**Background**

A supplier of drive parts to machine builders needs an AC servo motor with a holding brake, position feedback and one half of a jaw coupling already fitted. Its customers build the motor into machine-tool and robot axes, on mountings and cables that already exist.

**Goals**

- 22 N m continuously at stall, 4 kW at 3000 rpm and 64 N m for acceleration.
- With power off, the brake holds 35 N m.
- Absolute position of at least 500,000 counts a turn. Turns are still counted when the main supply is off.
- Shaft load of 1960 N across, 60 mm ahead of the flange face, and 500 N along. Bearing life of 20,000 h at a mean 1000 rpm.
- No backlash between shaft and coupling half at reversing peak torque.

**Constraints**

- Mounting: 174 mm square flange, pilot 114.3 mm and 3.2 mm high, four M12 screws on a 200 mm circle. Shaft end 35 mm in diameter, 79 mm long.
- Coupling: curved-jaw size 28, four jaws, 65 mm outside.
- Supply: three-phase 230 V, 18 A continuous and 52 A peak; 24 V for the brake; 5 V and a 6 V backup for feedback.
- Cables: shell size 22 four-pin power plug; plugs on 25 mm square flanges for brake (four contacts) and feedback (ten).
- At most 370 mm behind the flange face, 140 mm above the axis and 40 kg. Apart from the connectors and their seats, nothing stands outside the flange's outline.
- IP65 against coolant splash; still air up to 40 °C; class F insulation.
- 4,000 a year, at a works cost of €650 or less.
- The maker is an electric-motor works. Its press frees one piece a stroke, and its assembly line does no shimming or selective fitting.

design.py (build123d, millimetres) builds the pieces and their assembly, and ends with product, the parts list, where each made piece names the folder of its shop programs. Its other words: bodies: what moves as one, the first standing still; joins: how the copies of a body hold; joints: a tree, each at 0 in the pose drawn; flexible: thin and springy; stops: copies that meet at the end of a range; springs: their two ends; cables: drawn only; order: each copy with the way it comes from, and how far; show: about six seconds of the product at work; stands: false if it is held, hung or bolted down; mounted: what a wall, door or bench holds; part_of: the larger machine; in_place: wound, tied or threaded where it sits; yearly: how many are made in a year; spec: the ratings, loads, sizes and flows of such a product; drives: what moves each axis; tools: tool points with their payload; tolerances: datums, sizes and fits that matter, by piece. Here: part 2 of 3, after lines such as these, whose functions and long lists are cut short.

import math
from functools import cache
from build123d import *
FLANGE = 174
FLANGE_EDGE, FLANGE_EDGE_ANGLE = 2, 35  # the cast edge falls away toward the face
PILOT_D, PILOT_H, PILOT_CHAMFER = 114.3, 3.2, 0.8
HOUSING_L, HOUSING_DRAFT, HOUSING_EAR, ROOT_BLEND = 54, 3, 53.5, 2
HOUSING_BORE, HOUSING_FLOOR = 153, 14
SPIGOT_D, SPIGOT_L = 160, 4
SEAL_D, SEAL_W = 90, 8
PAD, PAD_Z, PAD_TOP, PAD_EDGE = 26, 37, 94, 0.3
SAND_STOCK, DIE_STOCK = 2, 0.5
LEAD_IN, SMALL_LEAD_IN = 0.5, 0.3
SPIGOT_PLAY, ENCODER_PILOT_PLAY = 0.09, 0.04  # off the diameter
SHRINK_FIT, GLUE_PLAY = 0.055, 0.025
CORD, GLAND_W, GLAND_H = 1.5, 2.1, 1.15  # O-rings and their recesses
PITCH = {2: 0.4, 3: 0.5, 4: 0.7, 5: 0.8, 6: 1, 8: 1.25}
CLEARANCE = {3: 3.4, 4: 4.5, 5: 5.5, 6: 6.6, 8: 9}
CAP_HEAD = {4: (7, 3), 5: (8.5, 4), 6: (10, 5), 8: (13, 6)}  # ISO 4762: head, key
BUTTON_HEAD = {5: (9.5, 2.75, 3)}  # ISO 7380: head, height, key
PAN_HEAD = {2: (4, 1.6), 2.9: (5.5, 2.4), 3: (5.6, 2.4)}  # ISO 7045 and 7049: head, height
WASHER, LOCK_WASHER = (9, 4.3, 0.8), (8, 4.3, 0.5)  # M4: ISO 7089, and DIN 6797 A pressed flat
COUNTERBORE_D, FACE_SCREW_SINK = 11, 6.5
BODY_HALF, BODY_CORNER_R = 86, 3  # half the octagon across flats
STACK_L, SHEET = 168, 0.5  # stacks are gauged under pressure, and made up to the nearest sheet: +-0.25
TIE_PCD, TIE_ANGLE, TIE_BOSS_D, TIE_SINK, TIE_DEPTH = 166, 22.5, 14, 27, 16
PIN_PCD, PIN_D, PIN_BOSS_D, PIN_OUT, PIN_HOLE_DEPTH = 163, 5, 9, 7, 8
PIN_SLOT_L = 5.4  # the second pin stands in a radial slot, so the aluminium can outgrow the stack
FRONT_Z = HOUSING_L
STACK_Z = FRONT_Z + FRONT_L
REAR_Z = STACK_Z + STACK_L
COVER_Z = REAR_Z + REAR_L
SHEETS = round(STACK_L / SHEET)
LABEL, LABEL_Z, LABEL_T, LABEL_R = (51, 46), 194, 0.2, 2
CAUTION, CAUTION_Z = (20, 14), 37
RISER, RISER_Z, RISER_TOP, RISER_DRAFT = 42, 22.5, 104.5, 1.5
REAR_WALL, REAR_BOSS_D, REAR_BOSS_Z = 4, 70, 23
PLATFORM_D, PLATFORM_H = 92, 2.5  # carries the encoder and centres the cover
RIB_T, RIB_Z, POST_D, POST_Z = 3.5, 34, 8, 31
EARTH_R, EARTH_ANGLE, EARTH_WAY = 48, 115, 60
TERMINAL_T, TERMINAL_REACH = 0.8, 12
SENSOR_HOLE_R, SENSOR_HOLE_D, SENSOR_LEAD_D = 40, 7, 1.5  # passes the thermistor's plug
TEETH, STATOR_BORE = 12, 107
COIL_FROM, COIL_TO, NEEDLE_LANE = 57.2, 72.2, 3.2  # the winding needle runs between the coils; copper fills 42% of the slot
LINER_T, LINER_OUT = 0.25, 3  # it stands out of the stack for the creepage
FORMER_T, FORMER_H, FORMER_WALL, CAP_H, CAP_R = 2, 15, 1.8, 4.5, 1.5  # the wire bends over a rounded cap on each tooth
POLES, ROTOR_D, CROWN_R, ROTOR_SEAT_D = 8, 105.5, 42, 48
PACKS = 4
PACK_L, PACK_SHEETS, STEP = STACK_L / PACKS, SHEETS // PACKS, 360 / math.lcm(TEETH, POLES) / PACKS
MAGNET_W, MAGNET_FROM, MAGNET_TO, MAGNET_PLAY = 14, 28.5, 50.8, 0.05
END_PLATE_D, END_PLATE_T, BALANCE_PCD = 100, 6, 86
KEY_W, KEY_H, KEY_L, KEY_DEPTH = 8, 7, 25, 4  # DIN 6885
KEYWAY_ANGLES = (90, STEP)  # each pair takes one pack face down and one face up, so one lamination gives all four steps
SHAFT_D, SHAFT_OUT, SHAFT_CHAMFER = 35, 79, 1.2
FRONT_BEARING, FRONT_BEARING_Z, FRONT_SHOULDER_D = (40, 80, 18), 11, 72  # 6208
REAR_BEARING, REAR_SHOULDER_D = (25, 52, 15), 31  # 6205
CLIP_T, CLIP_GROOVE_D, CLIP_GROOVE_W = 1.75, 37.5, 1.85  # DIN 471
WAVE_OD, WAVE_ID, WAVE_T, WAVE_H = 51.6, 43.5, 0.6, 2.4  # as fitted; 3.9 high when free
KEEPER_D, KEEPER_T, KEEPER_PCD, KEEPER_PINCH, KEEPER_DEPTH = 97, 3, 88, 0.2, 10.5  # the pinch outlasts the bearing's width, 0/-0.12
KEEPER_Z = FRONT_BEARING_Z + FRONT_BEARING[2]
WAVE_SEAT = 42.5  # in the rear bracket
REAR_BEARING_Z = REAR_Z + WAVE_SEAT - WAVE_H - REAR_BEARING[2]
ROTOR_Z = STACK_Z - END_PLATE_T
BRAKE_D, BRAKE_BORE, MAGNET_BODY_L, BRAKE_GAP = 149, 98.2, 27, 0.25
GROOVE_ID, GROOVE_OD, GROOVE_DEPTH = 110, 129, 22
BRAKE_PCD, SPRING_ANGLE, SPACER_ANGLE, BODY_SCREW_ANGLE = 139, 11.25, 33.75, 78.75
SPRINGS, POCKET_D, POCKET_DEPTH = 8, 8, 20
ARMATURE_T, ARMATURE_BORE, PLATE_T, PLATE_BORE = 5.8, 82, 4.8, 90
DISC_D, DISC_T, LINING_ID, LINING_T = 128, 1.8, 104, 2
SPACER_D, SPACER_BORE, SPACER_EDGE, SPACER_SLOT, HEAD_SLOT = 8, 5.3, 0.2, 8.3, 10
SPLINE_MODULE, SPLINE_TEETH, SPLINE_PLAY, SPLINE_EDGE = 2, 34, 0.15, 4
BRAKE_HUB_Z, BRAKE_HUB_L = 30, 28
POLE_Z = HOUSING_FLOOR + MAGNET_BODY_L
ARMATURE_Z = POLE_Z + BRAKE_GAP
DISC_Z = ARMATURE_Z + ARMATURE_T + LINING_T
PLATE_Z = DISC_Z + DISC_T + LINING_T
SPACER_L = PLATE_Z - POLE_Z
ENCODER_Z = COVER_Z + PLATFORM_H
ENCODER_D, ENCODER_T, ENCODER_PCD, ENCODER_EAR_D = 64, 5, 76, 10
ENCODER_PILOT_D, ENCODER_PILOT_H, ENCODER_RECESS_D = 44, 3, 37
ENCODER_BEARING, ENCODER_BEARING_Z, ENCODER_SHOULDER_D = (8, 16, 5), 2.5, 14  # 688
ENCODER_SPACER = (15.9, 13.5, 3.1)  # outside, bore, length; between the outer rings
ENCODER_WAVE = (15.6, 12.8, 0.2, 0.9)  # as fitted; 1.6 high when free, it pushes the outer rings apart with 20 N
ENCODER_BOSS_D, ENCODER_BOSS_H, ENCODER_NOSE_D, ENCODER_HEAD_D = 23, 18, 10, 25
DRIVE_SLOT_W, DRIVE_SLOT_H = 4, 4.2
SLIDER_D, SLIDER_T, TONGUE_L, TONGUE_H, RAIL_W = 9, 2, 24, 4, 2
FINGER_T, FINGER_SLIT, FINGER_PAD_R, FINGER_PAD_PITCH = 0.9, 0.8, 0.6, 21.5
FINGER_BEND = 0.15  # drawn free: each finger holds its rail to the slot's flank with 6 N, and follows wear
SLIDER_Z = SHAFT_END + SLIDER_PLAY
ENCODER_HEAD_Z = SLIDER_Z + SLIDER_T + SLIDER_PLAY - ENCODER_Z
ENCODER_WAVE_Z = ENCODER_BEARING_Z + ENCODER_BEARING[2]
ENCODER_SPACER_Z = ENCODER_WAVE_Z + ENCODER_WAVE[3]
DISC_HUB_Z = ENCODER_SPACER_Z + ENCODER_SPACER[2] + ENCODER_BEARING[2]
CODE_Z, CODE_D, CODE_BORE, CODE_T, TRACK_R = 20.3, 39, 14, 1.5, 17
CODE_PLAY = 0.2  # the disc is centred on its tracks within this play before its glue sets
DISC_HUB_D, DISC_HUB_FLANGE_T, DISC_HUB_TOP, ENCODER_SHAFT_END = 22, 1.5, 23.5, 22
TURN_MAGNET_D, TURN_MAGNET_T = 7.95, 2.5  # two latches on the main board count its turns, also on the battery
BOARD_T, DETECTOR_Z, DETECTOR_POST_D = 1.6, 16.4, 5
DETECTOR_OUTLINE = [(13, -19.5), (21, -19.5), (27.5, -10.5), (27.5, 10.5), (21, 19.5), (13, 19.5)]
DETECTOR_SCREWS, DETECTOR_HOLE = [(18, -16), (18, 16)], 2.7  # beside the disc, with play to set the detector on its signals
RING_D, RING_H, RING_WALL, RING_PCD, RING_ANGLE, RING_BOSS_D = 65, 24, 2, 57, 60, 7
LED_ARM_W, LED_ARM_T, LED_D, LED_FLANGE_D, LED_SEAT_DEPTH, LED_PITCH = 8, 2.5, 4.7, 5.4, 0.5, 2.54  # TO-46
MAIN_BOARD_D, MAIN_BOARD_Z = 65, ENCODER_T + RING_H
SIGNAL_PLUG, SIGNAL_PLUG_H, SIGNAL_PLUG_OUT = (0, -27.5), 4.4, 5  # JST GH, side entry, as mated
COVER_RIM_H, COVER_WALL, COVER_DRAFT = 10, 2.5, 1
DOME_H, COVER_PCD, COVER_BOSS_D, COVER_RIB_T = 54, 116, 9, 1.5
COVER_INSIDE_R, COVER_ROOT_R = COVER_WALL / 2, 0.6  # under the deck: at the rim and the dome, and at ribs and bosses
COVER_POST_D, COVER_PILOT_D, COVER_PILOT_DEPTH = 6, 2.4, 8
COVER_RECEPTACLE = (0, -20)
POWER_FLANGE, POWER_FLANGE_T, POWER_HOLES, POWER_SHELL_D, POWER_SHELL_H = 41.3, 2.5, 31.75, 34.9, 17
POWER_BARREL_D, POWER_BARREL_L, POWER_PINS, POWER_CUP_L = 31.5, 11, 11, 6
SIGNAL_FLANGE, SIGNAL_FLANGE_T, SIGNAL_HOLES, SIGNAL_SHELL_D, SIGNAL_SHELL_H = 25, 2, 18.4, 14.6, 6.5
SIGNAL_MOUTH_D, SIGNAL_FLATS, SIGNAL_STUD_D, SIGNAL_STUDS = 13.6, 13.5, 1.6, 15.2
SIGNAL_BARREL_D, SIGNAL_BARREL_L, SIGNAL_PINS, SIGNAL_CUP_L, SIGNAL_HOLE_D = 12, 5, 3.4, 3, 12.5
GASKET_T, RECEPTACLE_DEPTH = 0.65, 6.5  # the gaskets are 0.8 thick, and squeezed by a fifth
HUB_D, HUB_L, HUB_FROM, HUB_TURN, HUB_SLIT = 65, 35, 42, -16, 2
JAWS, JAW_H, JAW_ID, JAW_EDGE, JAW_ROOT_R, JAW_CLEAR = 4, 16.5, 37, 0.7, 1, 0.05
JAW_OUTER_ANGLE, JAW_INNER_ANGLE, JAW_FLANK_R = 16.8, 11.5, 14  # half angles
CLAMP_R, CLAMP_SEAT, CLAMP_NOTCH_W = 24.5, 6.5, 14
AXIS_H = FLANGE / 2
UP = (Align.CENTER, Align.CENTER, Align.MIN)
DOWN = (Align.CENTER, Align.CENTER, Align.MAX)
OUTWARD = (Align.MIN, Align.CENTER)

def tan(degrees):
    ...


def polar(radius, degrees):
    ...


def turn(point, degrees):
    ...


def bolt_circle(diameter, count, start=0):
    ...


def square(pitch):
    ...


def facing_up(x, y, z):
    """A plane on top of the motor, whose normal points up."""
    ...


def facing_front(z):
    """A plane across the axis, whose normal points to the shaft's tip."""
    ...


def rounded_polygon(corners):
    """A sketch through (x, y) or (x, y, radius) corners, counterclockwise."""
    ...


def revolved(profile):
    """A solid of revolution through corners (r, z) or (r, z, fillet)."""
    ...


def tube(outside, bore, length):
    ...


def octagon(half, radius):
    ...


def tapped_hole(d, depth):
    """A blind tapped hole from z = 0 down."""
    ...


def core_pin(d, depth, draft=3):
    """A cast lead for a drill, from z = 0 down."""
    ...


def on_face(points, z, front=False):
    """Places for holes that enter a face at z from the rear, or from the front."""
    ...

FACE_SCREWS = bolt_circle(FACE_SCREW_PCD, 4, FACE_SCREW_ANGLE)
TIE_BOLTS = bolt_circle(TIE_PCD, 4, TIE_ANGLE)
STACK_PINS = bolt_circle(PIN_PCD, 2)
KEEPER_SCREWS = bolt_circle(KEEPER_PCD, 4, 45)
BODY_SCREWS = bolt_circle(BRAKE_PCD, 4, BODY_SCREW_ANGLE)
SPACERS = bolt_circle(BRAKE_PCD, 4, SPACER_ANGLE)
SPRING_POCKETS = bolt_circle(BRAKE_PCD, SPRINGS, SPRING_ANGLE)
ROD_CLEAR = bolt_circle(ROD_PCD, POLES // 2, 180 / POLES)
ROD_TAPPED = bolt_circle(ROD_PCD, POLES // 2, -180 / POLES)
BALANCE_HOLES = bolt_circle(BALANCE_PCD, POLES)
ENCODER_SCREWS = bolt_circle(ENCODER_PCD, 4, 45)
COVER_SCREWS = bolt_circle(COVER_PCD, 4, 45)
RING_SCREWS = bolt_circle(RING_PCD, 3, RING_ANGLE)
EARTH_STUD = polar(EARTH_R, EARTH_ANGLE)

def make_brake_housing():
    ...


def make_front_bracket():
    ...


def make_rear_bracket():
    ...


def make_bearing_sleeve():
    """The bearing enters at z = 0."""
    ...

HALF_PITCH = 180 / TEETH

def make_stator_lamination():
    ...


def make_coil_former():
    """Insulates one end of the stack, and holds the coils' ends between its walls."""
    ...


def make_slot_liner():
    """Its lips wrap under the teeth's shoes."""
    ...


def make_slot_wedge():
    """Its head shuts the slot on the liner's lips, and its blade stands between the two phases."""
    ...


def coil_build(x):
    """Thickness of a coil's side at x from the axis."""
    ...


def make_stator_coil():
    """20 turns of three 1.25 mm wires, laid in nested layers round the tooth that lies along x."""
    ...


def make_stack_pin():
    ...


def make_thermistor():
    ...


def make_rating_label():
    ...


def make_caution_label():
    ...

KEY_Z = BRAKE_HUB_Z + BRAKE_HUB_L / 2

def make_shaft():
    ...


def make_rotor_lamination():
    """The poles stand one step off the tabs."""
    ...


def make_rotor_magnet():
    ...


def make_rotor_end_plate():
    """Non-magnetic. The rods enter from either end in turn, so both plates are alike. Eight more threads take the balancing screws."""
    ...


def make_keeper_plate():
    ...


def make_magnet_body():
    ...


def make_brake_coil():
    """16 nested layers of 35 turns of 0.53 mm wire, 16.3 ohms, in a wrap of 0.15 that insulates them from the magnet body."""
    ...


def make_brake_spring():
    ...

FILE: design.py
def brake_plate_outline(bore, slots):
    """A ring with open slots (angle, width) on the brake's bolt circle."""
    with BuildSketch() as outline:
        Circle(BRAKE_D / 2)
        Circle(bore / 2, mode=Mode.SUBTRACT)
        for angle, width in slots:
            with PolarLocations(BRAKE_PCD / 2 + 5, 4, angle):
                SlotCenterToCenter(10, width, mode=Mode.SUBTRACT)
    return outline.sketch


def make_armature():
    with BuildPart() as armature:
        with BuildSketch():
            add(brake_plate_outline(ARMATURE_BORE, [(SPACER_ANGLE, SPACER_SLOT), (BODY_SCREW_ANGLE, HEAD_SLOT)]))
        extrude(amount=ARMATURE_T)
    return armature.part


def make_brake_plate():
    with BuildPart() as plate:
        with BuildSketch():
            add(brake_plate_outline(PLATE_BORE, [(BODY_SCREW_ANGLE, HEAD_SLOT)]))
        extrude(amount=PLATE_T)
        with Locations(*on_face(SPACERS, PLATE_T)):
            Hole(CLEARANCE[5] / 2)
    return plate.part


def make_brake_spacer():
    with BuildPart() as spacer:
        add(tube(SPACER_D, SPACER_BORE, SPACER_L))
        chamfer(spacer.edges().filter_by(GeomType.CIRCLE).group_by(SortBy.RADIUS)[-1], SPACER_EDGE)
    return spacer.part


def spline_outline(root, tip, play):
    """Involute teeth of 20 degrees between two radii, each flank moved out by play."""
    pitch_r = SPLINE_MODULE * SPLINE_TEETH / 2
    base = pitch_r * math.cos(math.radians(20))
    involute = lambda r: math.degrees(math.tan(a := math.acos(min(base / r, 1))) - a)
    half = lambda r: 90 / SPLINE_TEETH + involute(pitch_r) - involute(r) + math.degrees(play / r)
    radii, step = (root, (root + tip) / 2, tip), 360 / SPLINE_TEETH
    with BuildSketch() as outline:
        with BuildLine():
            for middle in (k * step for k in range(SPLINE_TEETH)):
                ThreePointArc(*[polar(r, middle - half(r)) for r in radii])
                RadiusArc(polar(tip, middle - half(tip)), polar(tip, middle + half(tip)), -tip)
                ThreePointArc(*[polar(r, middle + half(r)) for r in radii[::-1]])
                RadiusArc(polar(root, middle + half(root)), polar(root, middle + step - half(root)), -root)
        make_face()
    return outline.sketch


SPLINE_TIP = SPLINE_MODULE * (SPLINE_TEETH / 2 + 1)
SPLINE_ROOT = SPLINE_TIP - 2.25 * SPLINE_MODULE
HUB_KEYWAY_TO = ROTOR_SEAT_D / 2 + KEY_H - KEY_DEPTH + 0.3


def make_brake_hub():
    r, bore, top = SPLINE_TIP + 0.5, ROTOR_SEAT_D / 2, BRAKE_HUB_L
    with BuildPart() as hub:
        with BuildSketch():
            add(spline_outline(SPLINE_ROOT, SPLINE_TIP, 0))
        extrude(amount=top)
        add(revolved([(bore + LEAD_IN, 0), (SPLINE_TIP - SPLINE_EDGE, 0), (r, SPLINE_EDGE + r - SPLINE_TIP), (r, top), (bore + LEAD_IN, top), (bore, top - LEAD_IN), (bore, LEAD_IN)]), mode=Mode.INTERSECT)
        Box(HUB_KEYWAY_TO, KEY_W, top, align=(Align.MIN, Align.CENTER, Align.MIN), mode=Mode.SUBTRACT)
    return hub.part


def make_brake_disc():
    with BuildPart() as disc:
        with BuildSketch():
            Circle(DISC_D / 2)
            add(spline_outline(SPLINE_ROOT + 0.9, SPLINE_TIP + 0.4, SPLINE_PLAY), mode=Mode.SUBTRACT)
        extrude(amount=DISC_T)
    return disc.part


def make_brake_lining():
    return tube(DISC_D, LINING_ID, LINING_T)


# ================================================================ Encoder
@cache
def encoder_housing_casting():
    pilot, recess, bore = ENCODER_PILOT_D / 2 + DIE_STOCK, ENCODER_RECESS_D / 2, ENCODER_BEARING[1] / 2 - DIE_STOCK
    neck, low = ENCODER_SHOULDER_D / 2 - DIE_STOCK, -ENCODER_PILOT_H
    with BuildSketch() as outline:
        Circle(ENCODER_D / 2 + 0.5)
        with PolarLocations(ENCODER_PCD / 2 - 5, 4, 45):
            SlotCenterToCenter(10, ENCODER_EAR_D)
        fillet(outline.vertices().filter_by(lambda v: abs(math.hypot(v.X, v.Y) - ENCODER_D / 2 - 0.5) < 0.01 and abs(v.Y) > 1), 2)
    with BuildPart() as casting:
        with BuildSketch(Plane.XY.offset(-DIE_STOCK)):
            add(outline.sketch)
        extrude(amount=ENCODER_T + DIE_STOCK, taper=3)
        add(revolved([(0, low), (pilot, low), (pilot + 0.3, 0), (ENCODER_BOSS_D / 2 + 0.6, ENCODER_T - 1), (ENCODER_BOSS_D / 2, ENCODER_BOSS_H), (0, ENCODER_BOSS_H)]))
        with Locations(*on_face(DETECTOR_SCREWS, DETECTOR_Z)):
            Cone(DETECTOR_POST_D / 2 + 0.5, DETECTOR_POST_D / 2, DETECTOR_Z - ENCODER_T + 1, align=DOWN)
        fillet(casting.edges().filter_by(lambda e: abs(e.center().Z - ENCODER_T) < 0.01 and (e @ 0.5).length < ENCODER_D / 2 - 2), 0.8)
        add(revolved([(0, low), (recess, low), (recess - 0.4, ENCODER_BEARING_Z, 0.8), (bore, ENCODER_BEARING_Z), (bore - 0.5, DISC_HUB_Z - DIE_STOCK),
                      (neck - 0.2, DISC_HUB_Z - DIE_STOCK), (neck, ENCODER_BOSS_H), (0, ENCODER_BOSS_H)]), mode=Mode.SUBTRACT)
    return casting.part


def encoder_pilot_profile():
    r = (ENCODER_PILOT_D - ENCODER_PILOT_PLAY) / 2
    return [(r - LEAD_IN, -ENCODER_PILOT_H), (r, LEAD_IN - ENCODER_PILOT_H), (r, 0)]


def encoder_bore_profile():
    r, neck = (ENCODER_BEARING[1] + GLUE_PLAY) / 2, ENCODER_SHOULDER_D / 2
    return [(r + 0.3, ENCODER_BEARING_Z), (r, ENCODER_BEARING_Z + 0.3), (r, DISC_HUB_Z), (neck, DISC_HUB_Z), (neck, ENCODER_BOSS_H)]


DETECTOR_DEPTH = 5.2


def make_encoder_housing():
    with BuildPart() as housing:
        add(encoder_housing_casting())
        add(revolved([*encoder_pilot_profile(), (ENCODER_D, 0), (ENCODER_D, -ENCODER_PILOT_H)]), mode=Mode.SUBTRACT)
        add(revolved([(0, ENCODER_BEARING_Z), *encoder_bore_profile(), (0, ENCODER_BOSS_H)]), mode=Mode.SUBTRACT)
        with Locations(*on_face(ENCODER_SCREWS, ENCODER_T)):
            Hole(CLEARANCE[4] / 2)
        with Locations(*on_face(RING_SCREWS, ENCODER_T)):
            Hole(3 / 2)
        with Locations(*on_face(DETECTOR_SCREWS, DETECTOR_Z)):
            add(tapped_hole(2, DETECTOR_DEPTH), mode=Mode.SUBTRACT)
    return housing.part


def encoder_shaft_profile():
    """From the disc's end to the slotted head."""
    r, head, nose, back = (ENCODER_BEARING[0] - GLUE_PLAY) / 2, ENCODER_HEAD_D / 2, ENCODER_NOSE_D / 2, ENCODER_BEARING_Z - 1
    return [(r - SMALL_LEAD_IN, ENCODER_SHAFT_END), (r, ENCODER_SHAFT_END - SMALL_LEAD_IN), (r, ENCODER_BEARING_Z), (nose, ENCODER_BEARING_Z), (nose, back), (head, back), (head, ENCODER_HEAD_Z)]


def make_encoder_shaft():
    with BuildPart() as shaft:
        add(revolved([(0, ENCODER_SHAFT_END), *encoder_shaft_profile(), (0, ENCODER_HEAD_Z)]))
        with Locations((0, 0, ENCODER_HEAD_Z)):
            Box(DRIVE_SLOT_W, ENCODER_HEAD_D, DRIVE_SLOT_H, align=UP, mode=Mode.SUBTRACT)
    return shaft.part


def make_encoder_spacer():
    return tube(*ENCODER_SPACER)


def disc_hub_profile():
    """From the disc's end to the flange, and from the bearing's end to the flange."""
    nose, flange, spigot, back = ENCODER_NOSE_D / 2, DISC_HUB_D / 2, (CODE_BORE - CODE_PLAY) / 2, CODE_Z - DISC_HUB_FLANGE_T
    return ([(spigot - SMALL_LEAD_IN, DISC_HUB_TOP), (spigot, DISC_HUB_TOP - SMALL_LEAD_IN), (spigot, CODE_Z), (flange, CODE_Z)],
            [(nose, DISC_HUB_Z), (nose, back), (flange, back)])


def make_disc_hub():
    bore, (spigot, nose) = ENCODER_BEARING[0] / 2, disc_hub_profile()
    with BuildPart() as hub:
        with BuildSketch(Plane.XZ):
            Polygon((bore + SMALL_LEAD_IN, DISC_HUB_Z), *nose, *spigot[::-1], (bore, DISC_HUB_TOP), (bore, DISC_HUB_Z + SMALL_LEAD_IN), align=None)
        revolve(axis=Axis.Z)
    return hub.part


def make_code_disc():
    return tube(CODE_D, CODE_BORE, CODE_T)


def make_turn_magnet():
    with BuildPart() as magnet:
        Cylinder(TURN_MAGNET_D / 2, TURN_MAGNET_T, align=UP)
    return magnet.part


def make_cross_slider():
    """Each tongue is a stiff rail that drives on one flank of its slot, and two fingers that spring against the other."""
    flank, high = DRIVE_SLOT_W / 2, TONGUE_H + SLIDER_T / 2
    finger = RAIL_W + FINGER_SLIT - flank
    with BuildPart() as tongue:
        with BuildSketch():
            with Locations((0, -flank)):
                RectangleRounded(TONGUE_L, RAIL_W, 0.4, align=(Align.CENTER, Align.MIN))
                Rectangle(SLIDER_D - 1, RAIL_W + FINGER_SLIT, align=(Align.CENTER, Align.MIN))
            with Locations((0, finger)):
                RectangleRounded(TONGUE_L, FINGER_T, 0.4, align=(Align.CENTER, Align.MIN))
            with Locations(*[(side * FINGER_PAD_PITCH / 2, flank + FINGER_BEND - FINGER_PAD_R) for side in (-1, 1)]):
                Circle(FINGER_PAD_R)
        extrude(amount=high)
        chamfer(tongue.faces().sort_by(Axis.Z)[-1].edges(), 0.25)
    with BuildPart() as slider:
        Cylinder(SLIDER_D / 2, SLIDER_T, align=UP)
        with Locations(facing_front(SLIDER_T / 2), Location((0, 0, SLIDER_T / 2), (0, 0, 90))):
            add(tongue.part)
    return slider.part


def make_dust_ring():
    """Shields the code disc, carries the main board and holds the emitter; z = 0 is its top."""
    with BuildSketch() as outside:
        Circle(RING_D / 2)
    with BuildSketch() as inside:
        Circle(RING_D / 2 - RING_WALL)
        with PolarLocations(RING_PCD / 2, 3, RING_ANGLE):
            Circle(RING_BOSS_D / 2, mode=Mode.SUBTRACT)
        fillet(inside.vertices().filter_by(lambda v: v.X < ENCODER_D / 2 - RING_WALL and math.hypot(v.X, v.Y) < ENCODER_D / 2 and math.hypot(v.X, v.Y) > RING_PCD / 2), 1.5)
    with BuildPart() as ring:
        with BuildSketch(facing_front(0)):
            add(outside.sketch)
        extrude(amount=RING_H, taper=0.7)
        with BuildSketch(Plane.XY.offset(-RING_H)):
            add(inside.sketch)
        extrude(amount=RING_H, taper=0.7, mode=Mode.SUBTRACT)
        with BuildSketch(facing_front(0)):
            with Locations(((TRACK_R + ENCODER_D / 2 - 1) / 2, 0)):
                Rectangle(ENCODER_D / 2 - 1 - TRACK_R, LED_ARM_W)
            with Locations((TRACK_R, 0)):
                Circle(LED_ARM_W / 2)
        extrude(amount=LED_ARM_T)
        with Locations((TRACK_R, 0, 0)):
            CounterBoreHole(LED_D / 2 + 0.05, LED_FLANGE_D / 2 + 0.1, LED_SEAT_DEPTH, LED_ARM_T)
        with Locations(*on_face(RING_SCREWS, -RING_H, front=True)):
            add(core_pin(CLEARANCE[3] + 0.3, RING_H, 0.6), mode=Mode.SUBTRACT)
    return ring.part


def make_emitter():
    with BuildPart() as led:
        Cylinder(LED_FLANGE_D / 2, 0.3, align=UP)
        Cylinder(LED_D / 2, 4.6, align=UP)
        fillet(led.edges().sort_by(Axis.Z)[-1], 1.4)
        with GridLocations(LED_PITCH, 0, 2, 1):
            Cylinder(0.22, 3, align=DOWN)
    return led.part


def make_detector_board():
    with BuildPart() as board:
        with BuildSketch():
            Polygon(*DETECTOR_OUTLINE, align=None)
            with Locations(*DETECTOR_SCREWS):
                Circle(DETECTOR_HOLE / 2, mode=Mode.SUBTRACT)
        extrude(amount=BOARD_T)
    return board.part


def make_main_board():
    with BuildPart() as board:
        with BuildSketch():
            Circle(MAIN_BOARD_D / 2)
            with Locations(*RING_SCREWS):
                Circle(1.6, mode=Mode.SUBTRACT)
            with Locations((TRACK_R - LED_PITCH / 2, 0), (TRACK_R + LED_PITCH / 2, 0)):
                Circle(0.35, mode=Mode.SUBTRACT)  # the emitter's leads
        extrude(amount=BOARD_T)
    return board.part


DOME_BORE = PLATFORM_D + 0.3


def make_rear_cover():
    deck, bore = COVER_RIM_H - COVER_WALL, DOME_BORE / 2
    lean, roof = (DOME_H - deck) * tan(COVER_DRAFT), DOME_H - COVER_WALL
    with BuildPart() as cover:
        with BuildSketch():
            add(octagon(BODY_HALF, BODY_CORNER_R + 2))
        extrude(amount=COVER_RIM_H, taper=COVER_DRAFT)
        fillet(cover.faces().sort_by(Axis.Z)[-1].edges(), 2)
        with BuildSketch():
            add(octagon(BODY_HALF - COVER_WALL, BODY_CORNER_R))
        extrude(amount=deck, taper=COVER_DRAFT, mode=Mode.SUBTRACT)
        with BuildSketch(Plane.XZ):  # the dome over the encoder
            add(rounded_polygon([(0, 0), (bore + 3.6, 0), (bore + 3.7, deck), (bore + 3.7, COVER_RIM_H), (bore + COVER_WALL - 0.1, COVER_RIM_H, 1), (bore + COVER_WALL - lean, DOME_H, 5), (0, DOME_H)]))
        revolve(axis=Axis.Z)
        fillet(cover.edges().filter_by_position(Axis.Z, deck - 0.01, deck + 0.01), COVER_INSIDE_R)
        with BuildSketch(facing_front(deck)):  # ribs
            with PolarLocations(bore + 1, 8):
                Rectangle(BODY_HALF - bore - 2, COVER_RIB_T, align=OUTWARD)
        extrude(amount=deck - 0.5, taper=1)
        with Locations(*on_face(COVER_SCREWS, deck)):
            Cone(COVER_BOSS_D / 2 - 0.15, COVER_BOSS_D / 2, deck, align=DOWN)
        fillet(cover.edges().filter_by_position(Axis.Z, deck - 0.01, deck + 0.01), COVER_ROOT_R)
        with BuildSketch(Plane.XZ):
            add(rounded_polygon([(0, 0), (PLATFORM_D / 2 + GLAND_W + 0.05, 0), (PLATFORM_D / 2 + GLAND_W, GLAND_H), (bore, GLAND_H), (bore - lean, roof, 2.5), (0, roof)]))
        revolve(axis=Axis.Z, mode=Mode.SUBTRACT)
        with Locations(*on_face(COVER_SCREWS, COVER_RIM_H)):
            add(core_pin(CLEARANCE[4] + 0.2, COVER_RIM_H, 1), mode=Mode.SUBTRACT)
        with Locations((*COVER_RECEPTACLE, DOME_H)):
            with GridLocations(SIGNAL_HOLES, SIGNAL_HOLES, 2, 2):
                Cone(COVER_POST_D / 2 - 0.15, COVER_POST_D / 2, COVER_PILOT_DEPTH + 1.5, align=DOWN)
                add(core_pin(COVER_PILOT_D, COVER_PILOT_DEPTH, 0.6), mode=Mode.SUBTRACT)
            Cylinder(SIGNAL_HOLE_D / 2, COVER_WALL, align=DOWN, mode=Mode.SUBTRACT)
    return cover.part


# ================================================================ Coupling hub
def jaw_section():
    """One jaw, along x, as the cutter goes round it: just clear of its turned faces."""
    outside, inside = HUB_D / 2 + JAW_CLEAR, JAW_ID / 2 - JAW_CLEAR
    outer, inner = [[polar(r, side * a) for side in (-1, 1)] for r, a in ((outside, JAW_OUTER_ANGLE), (inside, JAW_INNER_ANGLE))]
    with BuildSketch() as jaw:
        with BuildLine():
            RadiusArc(outer[0], outer[1], -outside)
            RadiusArc(outer[1], inner[1], JAW_FLANK_R)
            RadiusArc(inner[1], inner[0], inside)
            RadiusArc(inner[0], outer[0], JAW_FLANK_R)
        make_face()
        fillet(jaw.vertices(), JAW_EDGE + 0.1)
    return jaw.sketch


def hub_bore_profile():
    """From the jaws' tips into the bore."""
    return [(JAW_ID / 2, HUB_L + JAW_H), (JAW_ID / 2, HUB_L), (SHAFT_D / 2 + SMALL_LEAD_IN, HUB_L), (SHAFT_D / 2, HUB_L - SMALL_LEAD_IN)]


def make_coupling_hub():
    r, bore, jaw = HUB_D / 2, SHAFT_D / 2, jaw_section()
    with BuildPart() as hub:
        Cylinder(r + 2 * JAW_ROOT_R, HUB_L, align=UP)
        with BuildSketch(Plane.XY.offset(HUB_L)):
            with PolarLocations(0, JAWS, 45):
                add(jaw)
        extrude(amount=JAW_H)
        chamfer(hub.faces().group_by(Axis.Z)[-1].edges(), JAW_EDGE)
        fillet([edge for foot in hub.faces().filter_by(Plane.XY).group_by(Axis.Z)[1][0].inner_wires() for edge in foot.edges()], JAW_ROOT_R)
        add(revolved([(bore + LEAD_IN, 0), (r - LEAD_IN, 0), (r, LEAD_IN), (r, HUB_L + JAW_H), *hub_bore_profile(), (bore, LEAD_IN)]), mode=Mode.INTERSECT)
        Box(HUB_SLIT, HUB_D, HUB_L, align=(Align.CENTER, Align.MAX, Align.MIN), mode=Mode.SUBTRACT)
        with Locations(Plane((-CLAMP_SEAT, -CLAMP_R, HUB_L / 2), z_dir=(-1, 0, 0))):  # the clamp screw
            Cylinder(CLEARANCE[8] / 2, CLAMP_SEAT, align=DOWN, mode=Mode.SUBTRACT)
            Cylinder(8 / 2, HUB_D, align=DOWN, mode=Mode.SUBTRACT)
        with BuildSketch(Plane.YZ.offset(-CLAMP_SEAT)):  # the notch for its head
            with Locations((-CLAMP_R - r / 2, HUB_L / 2)):
                SlotCenterToCenter(r, CLAMP_NOTCH_W)
        extrude(amount=-r, mode=Mode.SUBTRACT)
    return hub.part


# ================================================================ Bought parts
@cache
def cap_screw(d, length):
    head, key = CAP_HEAD[d]
    with BuildPart() as screw:
        add(revolved([(0, -length), (0.4 * d, -length), (d / 2, 0.1 * d - length), (d / 2, 0), (head / 2, 0), (head / 2, 0.9 * d), (head / 2 - 0.08 * d, d), (0, d)]))
        with BuildSketch(Plane.XY.offset(d)):
            RegularPolygon(key / 2, 6, major_radius=False)
        extrude(amount=-0.55 * d, mode=Mode.SUBTRACT)
    return screw.part


@cache
def button_screw(d, length):
    head, high, key = BUTTON_HEAD[d]
    with BuildPart() as screw:
        with BuildSketch(Plane.XZ):
            with BuildLine():
                Polyline((0.38 * d, high), (0, high), (0, -length), (0.38 * d, -length), (d / 2, 0.12 * d - length), (d / 2, 0), (head / 2, 0), (head / 2, 0.15 * high))
                RadiusArc((head / 2, 0.15 * high), (0.38 * d, high), -head / 2)
            make_face()
        revolve(axis=Axis.Z)
        with BuildSketch(Plane.XY.offset(high)):
            RegularPolygon(key / 2, 6, major_radius=False)
        extrude(amount=-0.7 * high, mode=Mode.SUBTRACT)
    return screw.part


@cache
def set_screw(d, length):
    with BuildPart() as screw:
        add(revolved([(0, -length), (0.4 * d, -length), (d / 2, 0.1 * d - length), (d / 2, 0), (0, 0)]))
        with BuildSketch():
            RegularPolygon(d / 4, 6, major_radius=False)
        extrude(amount=-0.39 * length, mode=Mode.SUBTRACT)
    return screw.part

@cache
def pan_screw(d, length):
    head, high = PAN_HEAD[d]
    with BuildPart() as screw:
        Cylinder(head / 2, high, align=UP)
        fillet(screw.edges().sort_by(Axis.Z)[-1], 0.6 * high)
        add(revolved([(0, -length), (0.38 * d, -length), (d / 2, 0.12 * d - length), (d / 2, 0), (0, 0)]))
        with BuildSketch(Plane.XY.offset(high)):
            Rectangle(d, 0.22 * d)
            Rectangle(0.22 * d, d)
        extrude(amount=-0.55 * high, mode=Mode.SUBTRACT)
    return screw.part


@cache
def bearing_ring(size, outer):
    """The inner ring with its raceway, or the outer ring with its seals and the row of balls, drawn as one ring."""
    bore, outside, width = size
    land, ball, pitch = 0.16 * (outside - bore), 0.145 * (outside - bore), (bore + outside) / 4
    with BuildPart() as ring:
        add(tube(outside, outside - 2 * land, width) if outer else tube(bore + 2 * land, bore, width))
        chamfer(ring.edges().filter_by(GeomType.CIRCLE).group_by(SortBy.RADIUS)[-1 if outer else 0], 0.2 if bore < 10 else 1)
        if outer:
            with Locations((0, 0, 0.03 * width), (0, 0, 0.9 * width)):
                add(tube(outside - land, bore + 2 * land + 0.5, 0.07 * width))
            with Locations((0, 0, width / 2)):
                Torus(pitch, ball)
        else:
            with Locations((0, 0, width / 2)):
                Torus(pitch, ball + 0.02, mode=Mode.SUBTRACT)
    return ring.part


def o_ring(bore):
    with BuildPart() as ring:
        Torus((bore + CORD) / 2, CORD / 2)
    return ring.part


def make_shaft_seal():
    """Air side at z = 0, with a dust lip before the sprung lip."""
    r, outside = SHAFT_D / 2, SEAL_D / 2
    with BuildPart() as seal:
        with BuildSketch(Plane.XZ):
            add(rounded_polygon([(r, -0.2), (r + 0.8, -0.6), (r + 3.5, 0.4, 0.6), (r + 3.8, 2.6, 0.8), (r + 8, 2.6, 0.8), (r + 8.6, 0, 0.6), (outside - 1.2, 0), (outside - 1.2, 0.4), (outside - 0.4, 0.4), (outside, 1.2),
                                 (outside, SEAL_W), (outside - 2.5, SEAL_W), (outside - 2.5, 3), (r + 10, 3), (r + 9, 4.4), (r + 3.4, 4.4), (r + 3.6, 7.4), (r + 1.4, 7.6), (r, 6), (r + 1.5, 3), (r + 1.5, 1.2), (r, 0.5)]))
        revolve(axis=Axis.Z)
        with BuildSketch(facing_front(0)):  # moulded bead and stacking ribs
            Circle(34.4)
            Circle(34, mode=Mode.SUBTRACT)
            for angle in (13, 18):
                with PolarLocations(34.2, 10, angle + 2):
                    Rectangle(4.5, 0.6, align=OUTWARD)
        extrude(amount=0.25)
    return seal.part


def make_circlip():
    inner, lug, width, gap = CLIP_GROOVE_D / 2, 6, 4.4, 5.6
    with BuildPart() as ring:
        with BuildSketch():
            with Locations((0, 0.2 * width)):
                Circle(inner + 0.8 * width)
            with Locations((0, -0.6 * inner)):
                Rectangle(gap + 10, inner + lug, align=(Align.CENTER, Align.MAX))
            Circle(inner + lug, mode=Mode.INTERSECT)
            Circle(inner, mode=Mode.SUBTRACT)
            Rectangle(gap, inner + 2 * lug, align=(Align.CENTER, Align.MAX), mode=Mode.SUBTRACT)
            with Locations(polar(inner + 3.5, -76), polar(inner + 3.5, -104)):
                Circle(1.25, mode=Mode.SUBTRACT)
        extrude(amount=CLIP_T)
    return ring.part


def wave_washer(outside, bore, thick, high):
    rise = (high - thick) / 2
    waves = [Edge.make_spline([(*polar(d / 2, a), rise + polar(rise, 3 * a)[0]) for a in range(0, 360, 10)], periodic=True) for d in (bore, outside)]
    with BuildPart() as washer:
        extrude(Face.make_surface_from_curves(*waves), amount=thick, dir=(0, 0, 1))
    return washer.part


def make_wave_washer():
    return wave_washer(WAVE_OD, WAVE_ID, WAVE_T, WAVE_H)


def make_encoder_wave_washer():
    return wave_washer(*ENCODER_WAVE)


def make_key():
    with BuildPart() as key:
        with BuildSketch():
            SlotOverall(KEY_L, KEY_W)
        extrude(amount=KEY_H)
        ends = key.faces().sort_by(Axis.Z)
        chamfer(ends[0].edges() + ends[-1].edges(), 0.3)
    return key.part


def make_washer():
    return tube(*WASHER)


def make_lock_washer():
    outside, bore, thick = LOCK_WASHER
    with BuildPart() as washer:
        add(tube(*LOCK_WASHER))
        with PolarLocations(outside / 2, 8):
            Box(2, 1, thick, align=UP, mode=Mode.SUBTRACT)
    return washer.part


def make_cable_bush():
    """Its collar seats on z = 0. The slit that takes the lead closes in the hole"""
    r, length = SENSOR_HOLE_D / 2, PLATFORM_H + REAR_WALL + 1
    return revolved([(SENSOR_LEAD_D / 2, 1), (r + 1.5, 1), (r + 1.5, 0), (r, 0), (r, 0.5 - length), (r - 0.5, -length), (SENSOR_LEAD_D / 2, -length)])


def make_earth_terminal():
    with BuildPart() as terminal:
        with BuildSketch():
            Circle(4.25)
            Rectangle(7.6, 3.4, align=OUTWARD)
            Circle(2.15, mode=Mode.SUBTRACT)
        extrude(amount=TERMINAL_T)
        with BuildSketch(Plane.YZ.offset(7)):
            with Locations((0, 2)):
                Circle(2)
                Circle(1.2, mode=Mode.SUBTRACT)
        extrude(amount=TERMINAL_REACH - 7)
    return terminal.part


def receptacle_flange(size, holes, bore, thick):
    with BuildPart() as flange:
        with BuildSketch():
            RectangleRounded(size, size, 3.3)
            Circle(bore / 2, mode=Mode.SUBTRACT)
            with GridLocations(holes, holes, 2, 2):
                Circle(1.65, mode=Mode.SUBTRACT)
        extrude(amount=thick)
    return flange.part


def make_power_gasket():
    return receptacle_flange(POWER_FLANGE, POWER_HOLES, POWER_BARREL_D + 0.5, GASKET_T)


@cache
def make_signal_gasket():
    return receptacle_flange(SIGNAL_FLANGE, SIGNAL_HOLES, SIGNAL_HOLE_D, GASKET_T)


def make_power_receptacle():
    """Shell and insert; the flange seats on z = 0."""
    r, top, pitch, mouth = POWER_SHELL_D / 2, POWER_FLANGE_T + POWER_SHELL_H, 25.4 / 18, POWER_BARREL_D / 2
    thread = [p for k in range(11) for p in ((r - 0.8, top - k * pitch), (r, top - (k + 0.42) * pitch), (r, top - (k + 0.58) * pitch))]
    with BuildPart() as shell:
        add(receptacle_flange(POWER_FLANGE, POWER_HOLES, POWER_BARREL_D, POWER_FLANGE_T))
        add(revolved([(0, 1), (mouth - 0.5, 1), (mouth - 0.5, top), *thread, (r - 0.8, top - 11 * pitch), (r - 0.8, 1), (mouth, 1), (mouth, -POWER_BARREL_L), (0, -POWER_BARREL_L)]))
        with Locations((0, mouth - 1, 1)):
            Box(2, 1.6, top - 2, align=UP)  # key
        with Locations(*square(POWER_PINS)):
            Hole(1.8)
    return shell.part


def make_power_contact():
    with BuildPart() as pin:
        with Locations((0, 0, -POWER_BARREL_L - POWER_CUP_L)):
            Cylinder(1.8, POWER_BARREL_L + POWER_CUP_L + POWER_SHELL_H + 1, align=UP)
        fillet(pin.edges().sort_by(Axis.Z)[-1], 1.5)
    return pin.part


def signal_receptacle(contacts):
    """Shell, insert and contacts; the flange seats on z = 0."""
    r, top = SIGNAL_SHELL_D / 2, SIGNAL_FLANGE_T + SIGNAL_SHELL_H
    with BuildPart() as shell:
        add(revolved([(0, 0.5), (r - 1.2, 0.5), (r - 1.2, top), (SIGNAL_MOUTH_D / 2, top), (r, SIGNAL_FLANGE_T + 1.5), (r, 0.5), (SIGNAL_BARREL_D / 2, 0.5), (SIGNAL_BARREL_D / 2, -SIGNAL_BARREL_L), (0, -SIGNAL_BARREL_L)]))
        Box(SIGNAL_FLANGE, SIGNAL_FLATS, 2 * top, mode=Mode.INTERSECT)
        add(receptacle_flange(SIGNAL_FLANGE, SIGNAL_HOLES, SIGNAL_BARREL_D, SIGNAL_FLANGE_T))
        for side in (-1, 1):  # bayonet studs
            with Locations(Plane((side * SIGNAL_STUDS / 2, 0, top - 2.8), z_dir=(side, 0, 0))):
                Cylinder(SIGNAL_STUD_D / 2, 1, align=DOWN)
        with Locations((0, r - 1.4, 0.5)):
            Box(1.4, 1, top - 1.5, align=UP)  # key
        with Locations(*on_face(contacts, -SIGNAL_BARREL_L - SIGNAL_CUP_L)):
            Cylinder(0.45, SIGNAL_BARREL_L + SIGNAL_CUP_L + top - 2, align=UP)
    return shell.part


def make_brake_receptacle():
    return signal_receptacle(square(SIGNAL_PINS))


def make_encoder_receptacle():
    return signal_receptacle(bolt_circle(7.4, 8, 22.5) + bolt_circle(2.4, 2))


# ================================================================ Places
MOTOR = Location(Plane((0, 0, AXIS_H), x_dir=(-1, 0, 0), z_dir=(0, 1, 0)))
FLIP = Rotation(180, 0, 0)
HUB = Location(Plane((0, -HUB_FROM, AXIS_H), x_dir=(1, 0, 0), z_dir=(0, -1, 0))) * Rotation(0, 0, HUB_TURN)
BRAKE_PAD = MOTOR * Location(facing_up(0, PAD_TOP, PAD_Z))
POWER_PAD = MOTOR * Location(facing_up(0, RISER_TOP, REAR_Z + RISER_Z))
ENCODER_PAD = MOTOR * Location((*COVER_RECEPTACLE, COVER_Z + DOME_H))
EARTH = MOTOR * Location((*EARTH_STUD, REAR_Z + POST_Z), (0, 0, EARTH_WAY)) * FLIP
COIL_END = REAR_Z + CAP_H + coil_build(COIL_TO)
THERMISTOR_R = COIL_FROM + 2
CAUTION_R = FLANGE / 2 - (CAUTION_Z - FLANGE_EDGE) * tan(HOUSING_DRAFT)


def at(station, spot=(0, 0), angle=0):
    return MOTOR * Location((*spot, station), (0, 0, angle))


def above(place, height, spot=(0, 0)):
    return place * Location((*spot, height))


def rotor_sheet(k):
    """The packs take the two pairs of keyways in turn; those of the front half lie face down."""
    place = at(STACK_Z + k * SHEET, angle=KEYWAY_ANGLES[k // PACK_SHEETS % 2])
    return above(place, SHEET) * FLIP if k < SHEETS / 2 else place


def spoke(pack, pole):
    angle = 360 * pole / POLES + (pack - 1) * STEP
    return at(STACK_Z + (pack + 0.5) * PACK_L, polar((MAGNET_FROM + MAGNET_TO) / 2, angle), angle)


def on_rods(station, spot=(0, 0)):
    """Rods and end plates stand midway between the packs' steps."""
    return at(station, turn(spot, STEP / 2), STEP / 2)


if __name__ == "__main__":
    stator_lamination, rotor_lamination, magnet = make_stator_lamination(), make_rotor_lamination(), make_rotor_magnet()
    former, liner, wedge, coil, stack_pin = make_coil_former(), make_slot_liner(), make_slot_wedge(), make_stator_coil(), make_stack_pin()
    end_plate, spring, spacer, lining, contact = make_rotor_end_plate(), make_brake_spring(), make_brake_spacer(), make_brake_lining(), make_power_contact()
    washer = make_washer()
    teeth, slots = [2 * HALF_PITCH * k for k in range(TEETH)], [HALF_PITCH * (2 * k + 1) for k in range(TEETH)]
    encoder_bearings = [ENCODER_Z + ENCODER_BEARING_Z, ENCODER_Z + DISC_HUB_Z - ENCODER_BEARING[2]]
    assembly = Compound(children=[
        at(0) * make_brake_housing(),  # Brake housing-1
        at(FRONT_Z) * make_front_bracket(),  # Front bracket-1
        at(REAR_Z) * make_rear_bracket(),  # Rear bracket-1
        at(REAR_Z + REAR_BOSS_Z) * make_bearing_sleeve(),  # Bearing sleeve-1
        at(COVER_Z) * make_rear_cover(),  # Rear cover-1
        *[at(STACK_Z + k * SHEET) * stator_lamination for k in range(SHEETS)],  # Stator lamination
        *[at(STACK_Z - PIN_OUT, p) * stack_pin for p in STACK_PINS],  # Stack pin
        *[place * former for place in (at(STACK_Z) * FLIP, at(REAR_Z))],  # Coil former
        *[at(STACK_Z - LINER_OUT, angle=a) * liner for a in slots],  # Slot liner
        *[at(STACK_Z + STACK_L / 2, angle=a) * coil for a in teeth],  # Stator coil
        *[at(STACK_Z - CAP_H, angle=a) * wedge for a in slots],  # Slot wedge
        at(COIL_END, (0, THERMISTOR_R), 90) * make_thermistor(),  # Thermistor-1
        *[at(COVER_Z - TIE_SINK, p) * cap_screw(6, 200) for p in TIE_BOLTS],  # Tie bolt
        *[at(FACE_SCREW_SINK, p) * FLIP * cap_screw(6, 60) for p in FACE_SCREWS],  # Face screw
        at(FRONT_Z + GLAND_H / 2) * o_ring(SPIGOT_D),  # Housing O-ring-1
        MOTOR * Location(facing_up(0, BODY_HALF, LABEL_Z)) * make_rating_label(),  # Rating label-1
        at(CAUTION_Z, angle=45) * Location(facing_up(0, CAUTION_R, 0)) * Rotation(HOUSING_DRAFT, 0, 0) * make_caution_label(),  # Caution label-1
        at(0) * make_shaft(),  # Shaft-1
        *[rotor_sheet(k) * rotor_lamination for k in range(SHEETS)],  # Rotor lamination
        *[spoke(pack, pole) * magnet for pack in range(PACKS) for pole in range(POLES)],  # Rotor magnet
        *[place * end_plate for place in (on_rods(STACK_Z) * FLIP, on_rods(REAR_Z))],  # Rotor end plate
        *[on_rods(ROTOR_Z, p) * FLIP * cap_screw(6, 180) for p in ROD_TAPPED],  # Rotor rod with thread lock
        *[on_rods(REAR_Z + END_PLATE_T, p) * cap_screw(6, 180) for p in ROD_CLEAR],  # Rotor rod with thread lock
        *[place * set_screw(6, 5) for place in (on_rods(ROTOR_Z, BALANCE_HOLES[0]) * FLIP, on_rods(REAR_Z + END_PLATE_T, BALANCE_HOLES[4]))],  # Balancing screw with thread lock
        at(FRONT_BEARING_Z) * bearing_ring(FRONT_BEARING, False),  # Front bearing inner ring-1
        at(FRONT_BEARING_Z) * bearing_ring(FRONT_BEARING, True),  # Front bearing outer ring-1
        at(KEEPER_Z) * make_keeper_plate(),  # Keeper plate-1
        *[at(KEEPER_Z + KEEPER_T, p) * cap_screw(4, 12) for p in KEEPER_SCREWS],  # Keeper screw with thread lock
        at(FRONT_BEARING_Z - CLIP_T) * make_circlip(),  # Circlip-1
        at(-PILOT_H) * make_shaft_seal(),  # Shaft seal-1
        at(REAR_BEARING_Z) * bearing_ring(REAR_BEARING, False),  # Rear bearing inner ring-1
        at(REAR_BEARING_Z) * bearing_ring(REAR_BEARING, True),  # Rear bearing outer ring-1
        at(REAR_Z + WAVE_SEAT - WAVE_H) * make_wave_washer(),  # Wave washer-1
        at(HOUSING_FLOOR) * make_magnet_body(),  # Magnet body-1
        at(POLE_Z - GROOVE_DEPTH) * make_brake_coil(),  # Brake coil-1
        *[at(POLE_Z - POCKET_DEPTH, p) * spring for p in SPRING_POCKETS],  # Brake spring
        at(ARMATURE_Z) * make_armature(),  # Armature-1
        at(DISC_Z) * make_brake_disc(),  # Brake disc-1
        *[at(z) * lining for z in (DISC_Z - LINING_T, DISC_Z + DISC_T)],  # Brake lining
        at(PLATE_Z) * make_brake_plate(),  # Brake plate-1
        *[at(POLE_Z, p) * spacer for p in SPACERS],  # Brake spacer
        *[at(PLATE_Z + PLATE_T, p) * button_screw(5, 25) for p in SPACERS],  # Brake plate screw with thread lock
        *[at(POLE_Z, p) * cap_screw(5, 35) for p in BODY_SCREWS],  # Brake mounting screw
        at(BRAKE_HUB_Z) * make_brake_hub(),  # Brake hub-1
        at(KEY_Z, (ROTOR_SEAT_D / 2 - KEY_DEPTH, 0)) * Rotation(0, 90, 0) * make_key(),  # Key-1
        at(SLIDER_Z, angle=90) * make_cross_slider(),  # Cross slider-1
        at(ENCODER_Z) * make_encoder_housing(),  # Encoder housing-1
        *[at(z) * bearing_ring(ENCODER_BEARING, False) for z in encoder_bearings],  # Encoder bearing inner ring
        *[at(z) * bearing_ring(ENCODER_BEARING, True) for z in encoder_bearings],  # Encoder bearing outer ring
        at(ENCODER_Z + ENCODER_WAVE_Z) * make_encoder_wave_washer(),  # Encoder wave washer-1
        at(ENCODER_Z + ENCODER_SPACER_Z) * make_encoder_spacer(),  # Encoder spacer-1
        at(ENCODER_Z, angle=90) * make_encoder_shaft(),  # Encoder shaft-1
        at(ENCODER_Z) * make_disc_hub(),  # Disc hub-1
        at(ENCODER_Z + CODE_Z) * make_code_disc(),  # Code disc-1
        at(ENCODER_Z + ENCODER_SHAFT_END) * make_turn_magnet(),  # Turn magnet-1
        at(ENCODER_Z + DETECTOR_Z) * make_detector_board(),  # Detector board-1
        *[at(ENCODER_Z + DETECTOR_Z + BOARD_T, p) * pan_screw(2, 6) for p in DETECTOR_SCREWS],  # Detector screw
        at(ENCODER_Z + MAIN_BOARD_Z) * make_dust_ring(),  # Dust ring-1
        at(ENCODER_Z + MAIN_BOARD_Z - 0.1, (TRACK_R, 0)) * FLIP * make_emitter(),  # Emitter-1
        at(ENCODER_Z + MAIN_BOARD_Z) * make_main_board(),  # Main board-1
        *[at(ENCODER_Z + MAIN_BOARD_Z + BOARD_T, p) * pan_screw(3, 30) for p in RING_SCREWS],  # Board screw
        *[at(ENCODER_Z + ENCODER_T, p) * cap_screw(4, 12) for p in ENCODER_SCREWS],  # Encoder screw
        at(COVER_Z + GLAND_H / 2) * o_ring(PLATFORM_D),  # Cover O-ring-1
        *[at(COVER_Z + COVER_RIM_H, p) * washer for p in COVER_SCREWS],  # Cover washer
        *[at(COVER_Z + COVER_RIM_H + WASHER[2], p) * cap_screw(4, 16) for p in COVER_SCREWS],  # Cover screw with thread lock
        POWER_PAD * make_power_gasket(),  # Power gasket-1
        above(POWER_PAD, GASKET_T) * make_power_receptacle(),  # Power receptacle-1
        *[above(POWER_PAD, GASKET_T, p) * contact for p in square(POWER_PINS)],  # Power contact
        *[above(POWER_PAD, GASKET_T + POWER_FLANGE_T, p) * pan_screw(3, 8) for p in square(POWER_HOLES)],  # Receptacle screw
        *[pad * make_signal_gasket() for pad in (BRAKE_PAD, ENCODER_PAD)],  # Signal gasket
        above(BRAKE_PAD, GASKET_T) * make_brake_receptacle(),  # Brake receptacle-1
        *[above(BRAKE_PAD, GASKET_T + SIGNAL_FLANGE_T, p) * pan_screw(3, 8) for p in square(SIGNAL_HOLES)],  # Receptacle screw
        above(ENCODER_PAD, GASKET_T) * make_encoder_receptacle(),  # Encoder receptacle-1
        *[above(ENCODER_PAD, GASKET_T + SIGNAL_FLANGE_T, p) * pan_screw(2.9, 9.5) for p in square(SIGNAL_HOLES)],  # Tapping screw
        at(ENCODER_Z, (0, SENSOR_HOLE_R)) * make_cable_bush(),  # Cable bush-1
        EARTH * make_earth_terminal(),  # Earth terminal-1
        above(EARTH, TERMINAL_T) * make_lock_washer(),  # Earth lock washer-1
        above(EARTH, TERMINAL_T + LOCK_WASHER[2]) * cap_screw(4, 8),  # Earth screw-1
        HUB * make_coupling_hub(),  # Coupling hub-1
        HUB * Location(Plane((-CLAMP_SEAT, -CLAMP_R, HUB_L / 2), z_dir=(-1, 0, 0))) * cap_screw(8, 20),  # Clamp screw with thread lock-1
    ])


# ================================================================ Product
def copies(name, count, first=1):
    return [f"{name}-{k}" for k in range(first, first + count)]


def point(place, spot=(0, 0, 0)):
    return [round(v, 2) for v in (place * Location(spot)).position]


def heading(place, way):
    return [round(b - a, 2) for a, b in zip(point(place), point(place, way))]


def cable(d, finish, *route):
    """route: ((x, y, station), heading) in the motor's coordinates."""
    return {"d": d, "finish": finish, "through": [["frame", point(MOTOR, spot), heading(MOTOR, way)] for spot, way in route]}


def around(radius, angle, station, way):
    """A point of a wire that runs round the winding's end, counterclockwise if way is 1."""
    return (*polar(radius, angle), station), (*polar(way, angle + 90), 0)


def coil_tail(radius, coil_angle, way, tail):
    """Radius and angle of a coil's START or FINISH. All coils are wound alike, so a phase that runs counterclockwise passes itself at each."""
    return radius + (tail * TAIL_SPREAD if way > 0 else 0), coil_angle + tail * TAIL_ANGLE


def jumper(radius, start, end, finish):
    """A bow of sleeved wire from one coil's finish to the next one's start."""
    way, top, bend = math.copysign(1, end - start), COIL_END + JUMPER_H, math.degrees(JUMPER_H / radius)
    (leaves, a), (enters, b) = coil_tail(radius, start, way, FINISH), coil_tail(radius, end, way, START)
    level = [(leaves, a + way * bend), (radius, (a + b) / 2), (enters, b - way * bend)]
    return cable(2, finish, ((*polar(leaves, a), COIL_END), REARWARD), *[around(*spot, top, way) for spot in level], ((*polar(enters, b), COIL_END), FORWARD))


def free_end(phase):
    """Where a phase leaves its last coil."""
    finish, pin, radius, first, step = phase
    return Vector(*polar(*coil_tail(radius, first + 3 * step, step, FINISH)), COIL_END)


def star_link(start, star):
    """A bow straight across from a phase's free end to the star point."""
    way, up = (star - start).normalized(), Vector(REARWARD)
    level = [start + (up + way) * JUMPER_H, star + (up - way) * JUMPER_H]
    return cable(2, "#efe6c8 plastic", (tuple(start), REARWARD), *[(tuple(spot), tuple(way)) for spot in level], (tuple(star), FORWARD))


def phase_lead(pin, radius, coil_angle, finish):
    """From a pin of the power receptacle down the riser and round to the start of a phase's first coil."""
    way, station = -math.copysign(1, pin[0]), REAR_Z + RISER_Z + pin[1]
    radius, end = coil_tail(radius, coil_angle, way, START)
    return cable(LEAD_D, finish, ((pin[0], POWER_CUP_Y, station), DOWNWARD), around(radius, 90 + 18 * way, COIL_END + JUMPER_H + 2 * LEAD_D, way),
                 around(radius, end - 12 * way, COIL_END + 11, way), ((*polar(radius, end), COIL_END), FORWARD))


def service_loop():
    """The encoder's harness leaves its plug outward and goes once round under the dome, so that the cover lifts 90 mm for a hand to reach the plug."""
    (x, y), bend, mouth = COVER_RECEPTACLE, 3.2 * HARNESS_D, SIGNAL_PLUG[1] - SIGNAL_PLUG_OUT
    plug, cups = BOARD_TOP + SIGNAL_PLUG_H / 2, COVER_Z + DOME_H + GASKET_T - SIGNAL_BARREL_L - SIGNAL_CUP_L
    high, wide, far = cups - bend, 2 * LOOP_R, y + bend + LOOP_R
    return cable(HARNESS_D, "black plastic", ((*SIGNAL_PLUG, plug), DOWNWARD), ((x, mouth, plug), DOWNWARD), ((x + bend, mouth - bend, plug), (1, 0, 0)), ((x + wide, y + bend, high), (0, 1, 0)),
                 ((x + LOOP_R, far, high), (-1, 0, 0)), ((x, y + bend, high), DOWNWARD), ((x, y, cups), REARWARD))


def screws(size, finish="blackened steel"):
    return {"bought": size, "finish": finish}


def long_screw(length, grade, material, finish):
    thread = {"male": True, "d": 6, "pitch": PITCH[6], "from": [0, 0, 24 - length], "to": [0, 0, -length]}
    return {"bought": f"extra long socket cap screw M6 x {length}, {grade}", "material": material, "finish": finish, "threads": [thread]}


def made(folder, material, finish):
    return {"folder": folder, "material": material, "finish": finish}


def unit(name, material, finish, grams):
    return {"bought": name, "material": material, "finish": finish, "grams": grams}


def fit(d, z, size, position=None):
    return {"at": [0, d / 2, z], "size": size, **({"position": position} if position else {})}


def plane_face(spot, band):
    return {"at": list(spot), "place": band}


def limits(*features, datums=()):
    return {"general": "ISO 2768-mK", **({"datums": list(datums)} if datums else {}), "features": list(features)}


def pin_seats(z):
    """A bracket's round hole and its slot, from the bore that centres the bearing."""
    (x, y), (slot_x, _) = STACK_PINS
    return [{"at": [x, y, z], "size": "H7", "position": 0.04}, {"at": [slot_x - PIN_SLOT_L / 2, 0, z], "size": "H9", "position": 0.08}]


def drive_slot(z):
    return [plane_face((side * DRIVE_SLOT_W / 2, FINGER_PAD_PITCH / 2 - 2, z), 0.03) for side in (-1, 1)]


def put(names, way, travel):
    return {"put": [names] if isinstance(names, str) else names, "from": way, "travel": travel}


REARWARD, FORWARD, DOWNWARD = (0, 0, 1), (0, 0, -1), (0, -1, 0)
FRONT, REAR, TOP = [0, -1, 0], [0, 1, 0], [0, 0, 1]
JUMPER_H, LEAD_D, HARNESS_D, LOOP_R = 8, 3, 2.2, 16
START, FINISH = 1, -1  # a coil's tails, counterclockwise and clockwise of its tooth's middle
TAIL_ANGLE, TAIL_SPREAD = 3, 1.5
POWER_CUP_Y = RISER_TOP + GASKET_T - POWER_BARREL_L - POWER_CUP_L
BRAKE_CUP_Y = PAD_TOP + GASKET_T - SIGNAL_BARREL_L - SIGNAL_CUP_L
BOARD_TOP = ENCODER_Z + MAIN_BOARD_Z + BOARD_T
PIN_X = POWER_PINS / 2
PHASES = [("red plastic", (PIN_X, -PIN_X), 58.5, 30, -90), ("white plastic", (-PIN_X, -PIN_X), 62.5, 150, 90), ("black plastic", (PIN_X, PIN_X), 66.5, 0, -90)]  # sleeve, pin, radius, first coil, step
STATOR_SHEETS, ROTOR_SHEETS = copies("Stator lamination", SHEETS), copies("Rotor lamination", SHEETS)
COILS, LINERS, WEDGES, MAGNETS = copies("Stator coil", TEETH), copies("Slot liner", TEETH), copies("Slot wedge", TEETH), copies("Rotor magnet", PACKS * POLES)
PACK_PIECES = [(copies("Rotor lamination", PACK_SHEETS, k * PACK_SHEETS + 1), copies("Rotor magnet", POLES, k * POLES + 1)) for k in range(PACKS)]
ENCODER_INNER, ENCODER_OUTER = copies("Encoder bearing inner ring", 2), copies("Encoder bearing outer ring", 2)
POWER_UNIT = "MIL-DTL-5015 receptacle 22-22, 4 pins, 500 V 46 A"
FRONT_BEARING_UNIT = "deep groove ball bearing 6208-2RS, 40 x 80 x 18"

product = {
    "name": "AC servo motor 4 kW with brake, encoder and jaw coupling hub",
    "yearly": 4000,
    "pieces": {
        "Brake housing": made("brake_housing", "cast iron", "#4a4748 paint"),
        "Front bracket": made("front_bracket", "aluminium A380", "black paint"),
        "Rear bracket": made("rear_bracket", "aluminium A380", "black paint"),
        "Bearing sleeve": made("bearing_sleeve", "steel C45", "bright steel"),
        "Rear cover": made("rear_cover", "PBT-GF30 V0", "#d8262e plastic"),
        "Stator lamination": made("stator_lamination", "electrical steel M400-50A", "black paint"),  # only the finished stack's outside is painted, with the motor
        "Coil former": made("coil_former", "PPS-GF40", "#b9a27c plastic"),
        "Slot wedge": made("slot_wedge", "PPS-GF40", "#b9a27c plastic"),
        "Rating label": made("rating_label", "PET", "#f5e000 plastic"),
        "Caution label": made("caution_label", "PET", "#f5e000 plastic"),
        "Shaft": made("shaft", "steel C45", "bright steel"),
        "Rotor lamination": made("rotor_lamination", "electrical steel M400-50A", "grey steel"),
        "Rotor end plate": made("rotor_end_plate", "stainless steel 304", "stainless steel"),
        "Keeper plate": made("keeper_plate", "steel C45", "zinc steel"),
        "Magnet body": made("magnet_body", "mild steel S235", "blackened steel"),
        "Brake spring": made("brake_spring", "spring steel", "spring steel"),
        "Armature": made("armature", "mild steel S235", "blackened steel"),
        "Brake disc": made("brake_disc", "stainless steel 304", "stainless steel"),
        "Brake plate": made("brake_plate", "mild steel S235", "blackened steel"),
        "Brake spacer": made("brake_spacer", "free-cutting steel 11SMnPb30", "blackened steel"),
        "Brake hub": made("brake_hub", "steel C45", "blackened steel"),
        "Cross slider": {**made("cross_slider", "PPS-GF40", "#b9a27c plastic"), "flexible": True},
        "Encoder housing": made("encoder_housing", "aluminium A380", "aluminium"),
        "Encoder shaft": made("encoder_shaft", "stainless steel 303", "stainless steel"),
        "Encoder spacer": made("encoder_spacer", "stainless steel 303", "stainless steel"),
        "Disc hub": made("disc_hub", "aluminium 6061-T6", "aluminium"),
        "Dust ring": made("dust_ring", "PBT-GF30 V0", "black plastic"),
        "Detector board": made("detector_board", "FR4", "green"),
        "Main board": made("main_board", "FR4", "green"),
        "Coupling hub": made("coupling_hub", "aluminium 7075-T6", "aluminium"),
        "Stator coil": unit("enamelled copper wire 1.25 mm, class F, 20 turns of three strands, 230 V 18 A", "copper", "copper", 265),
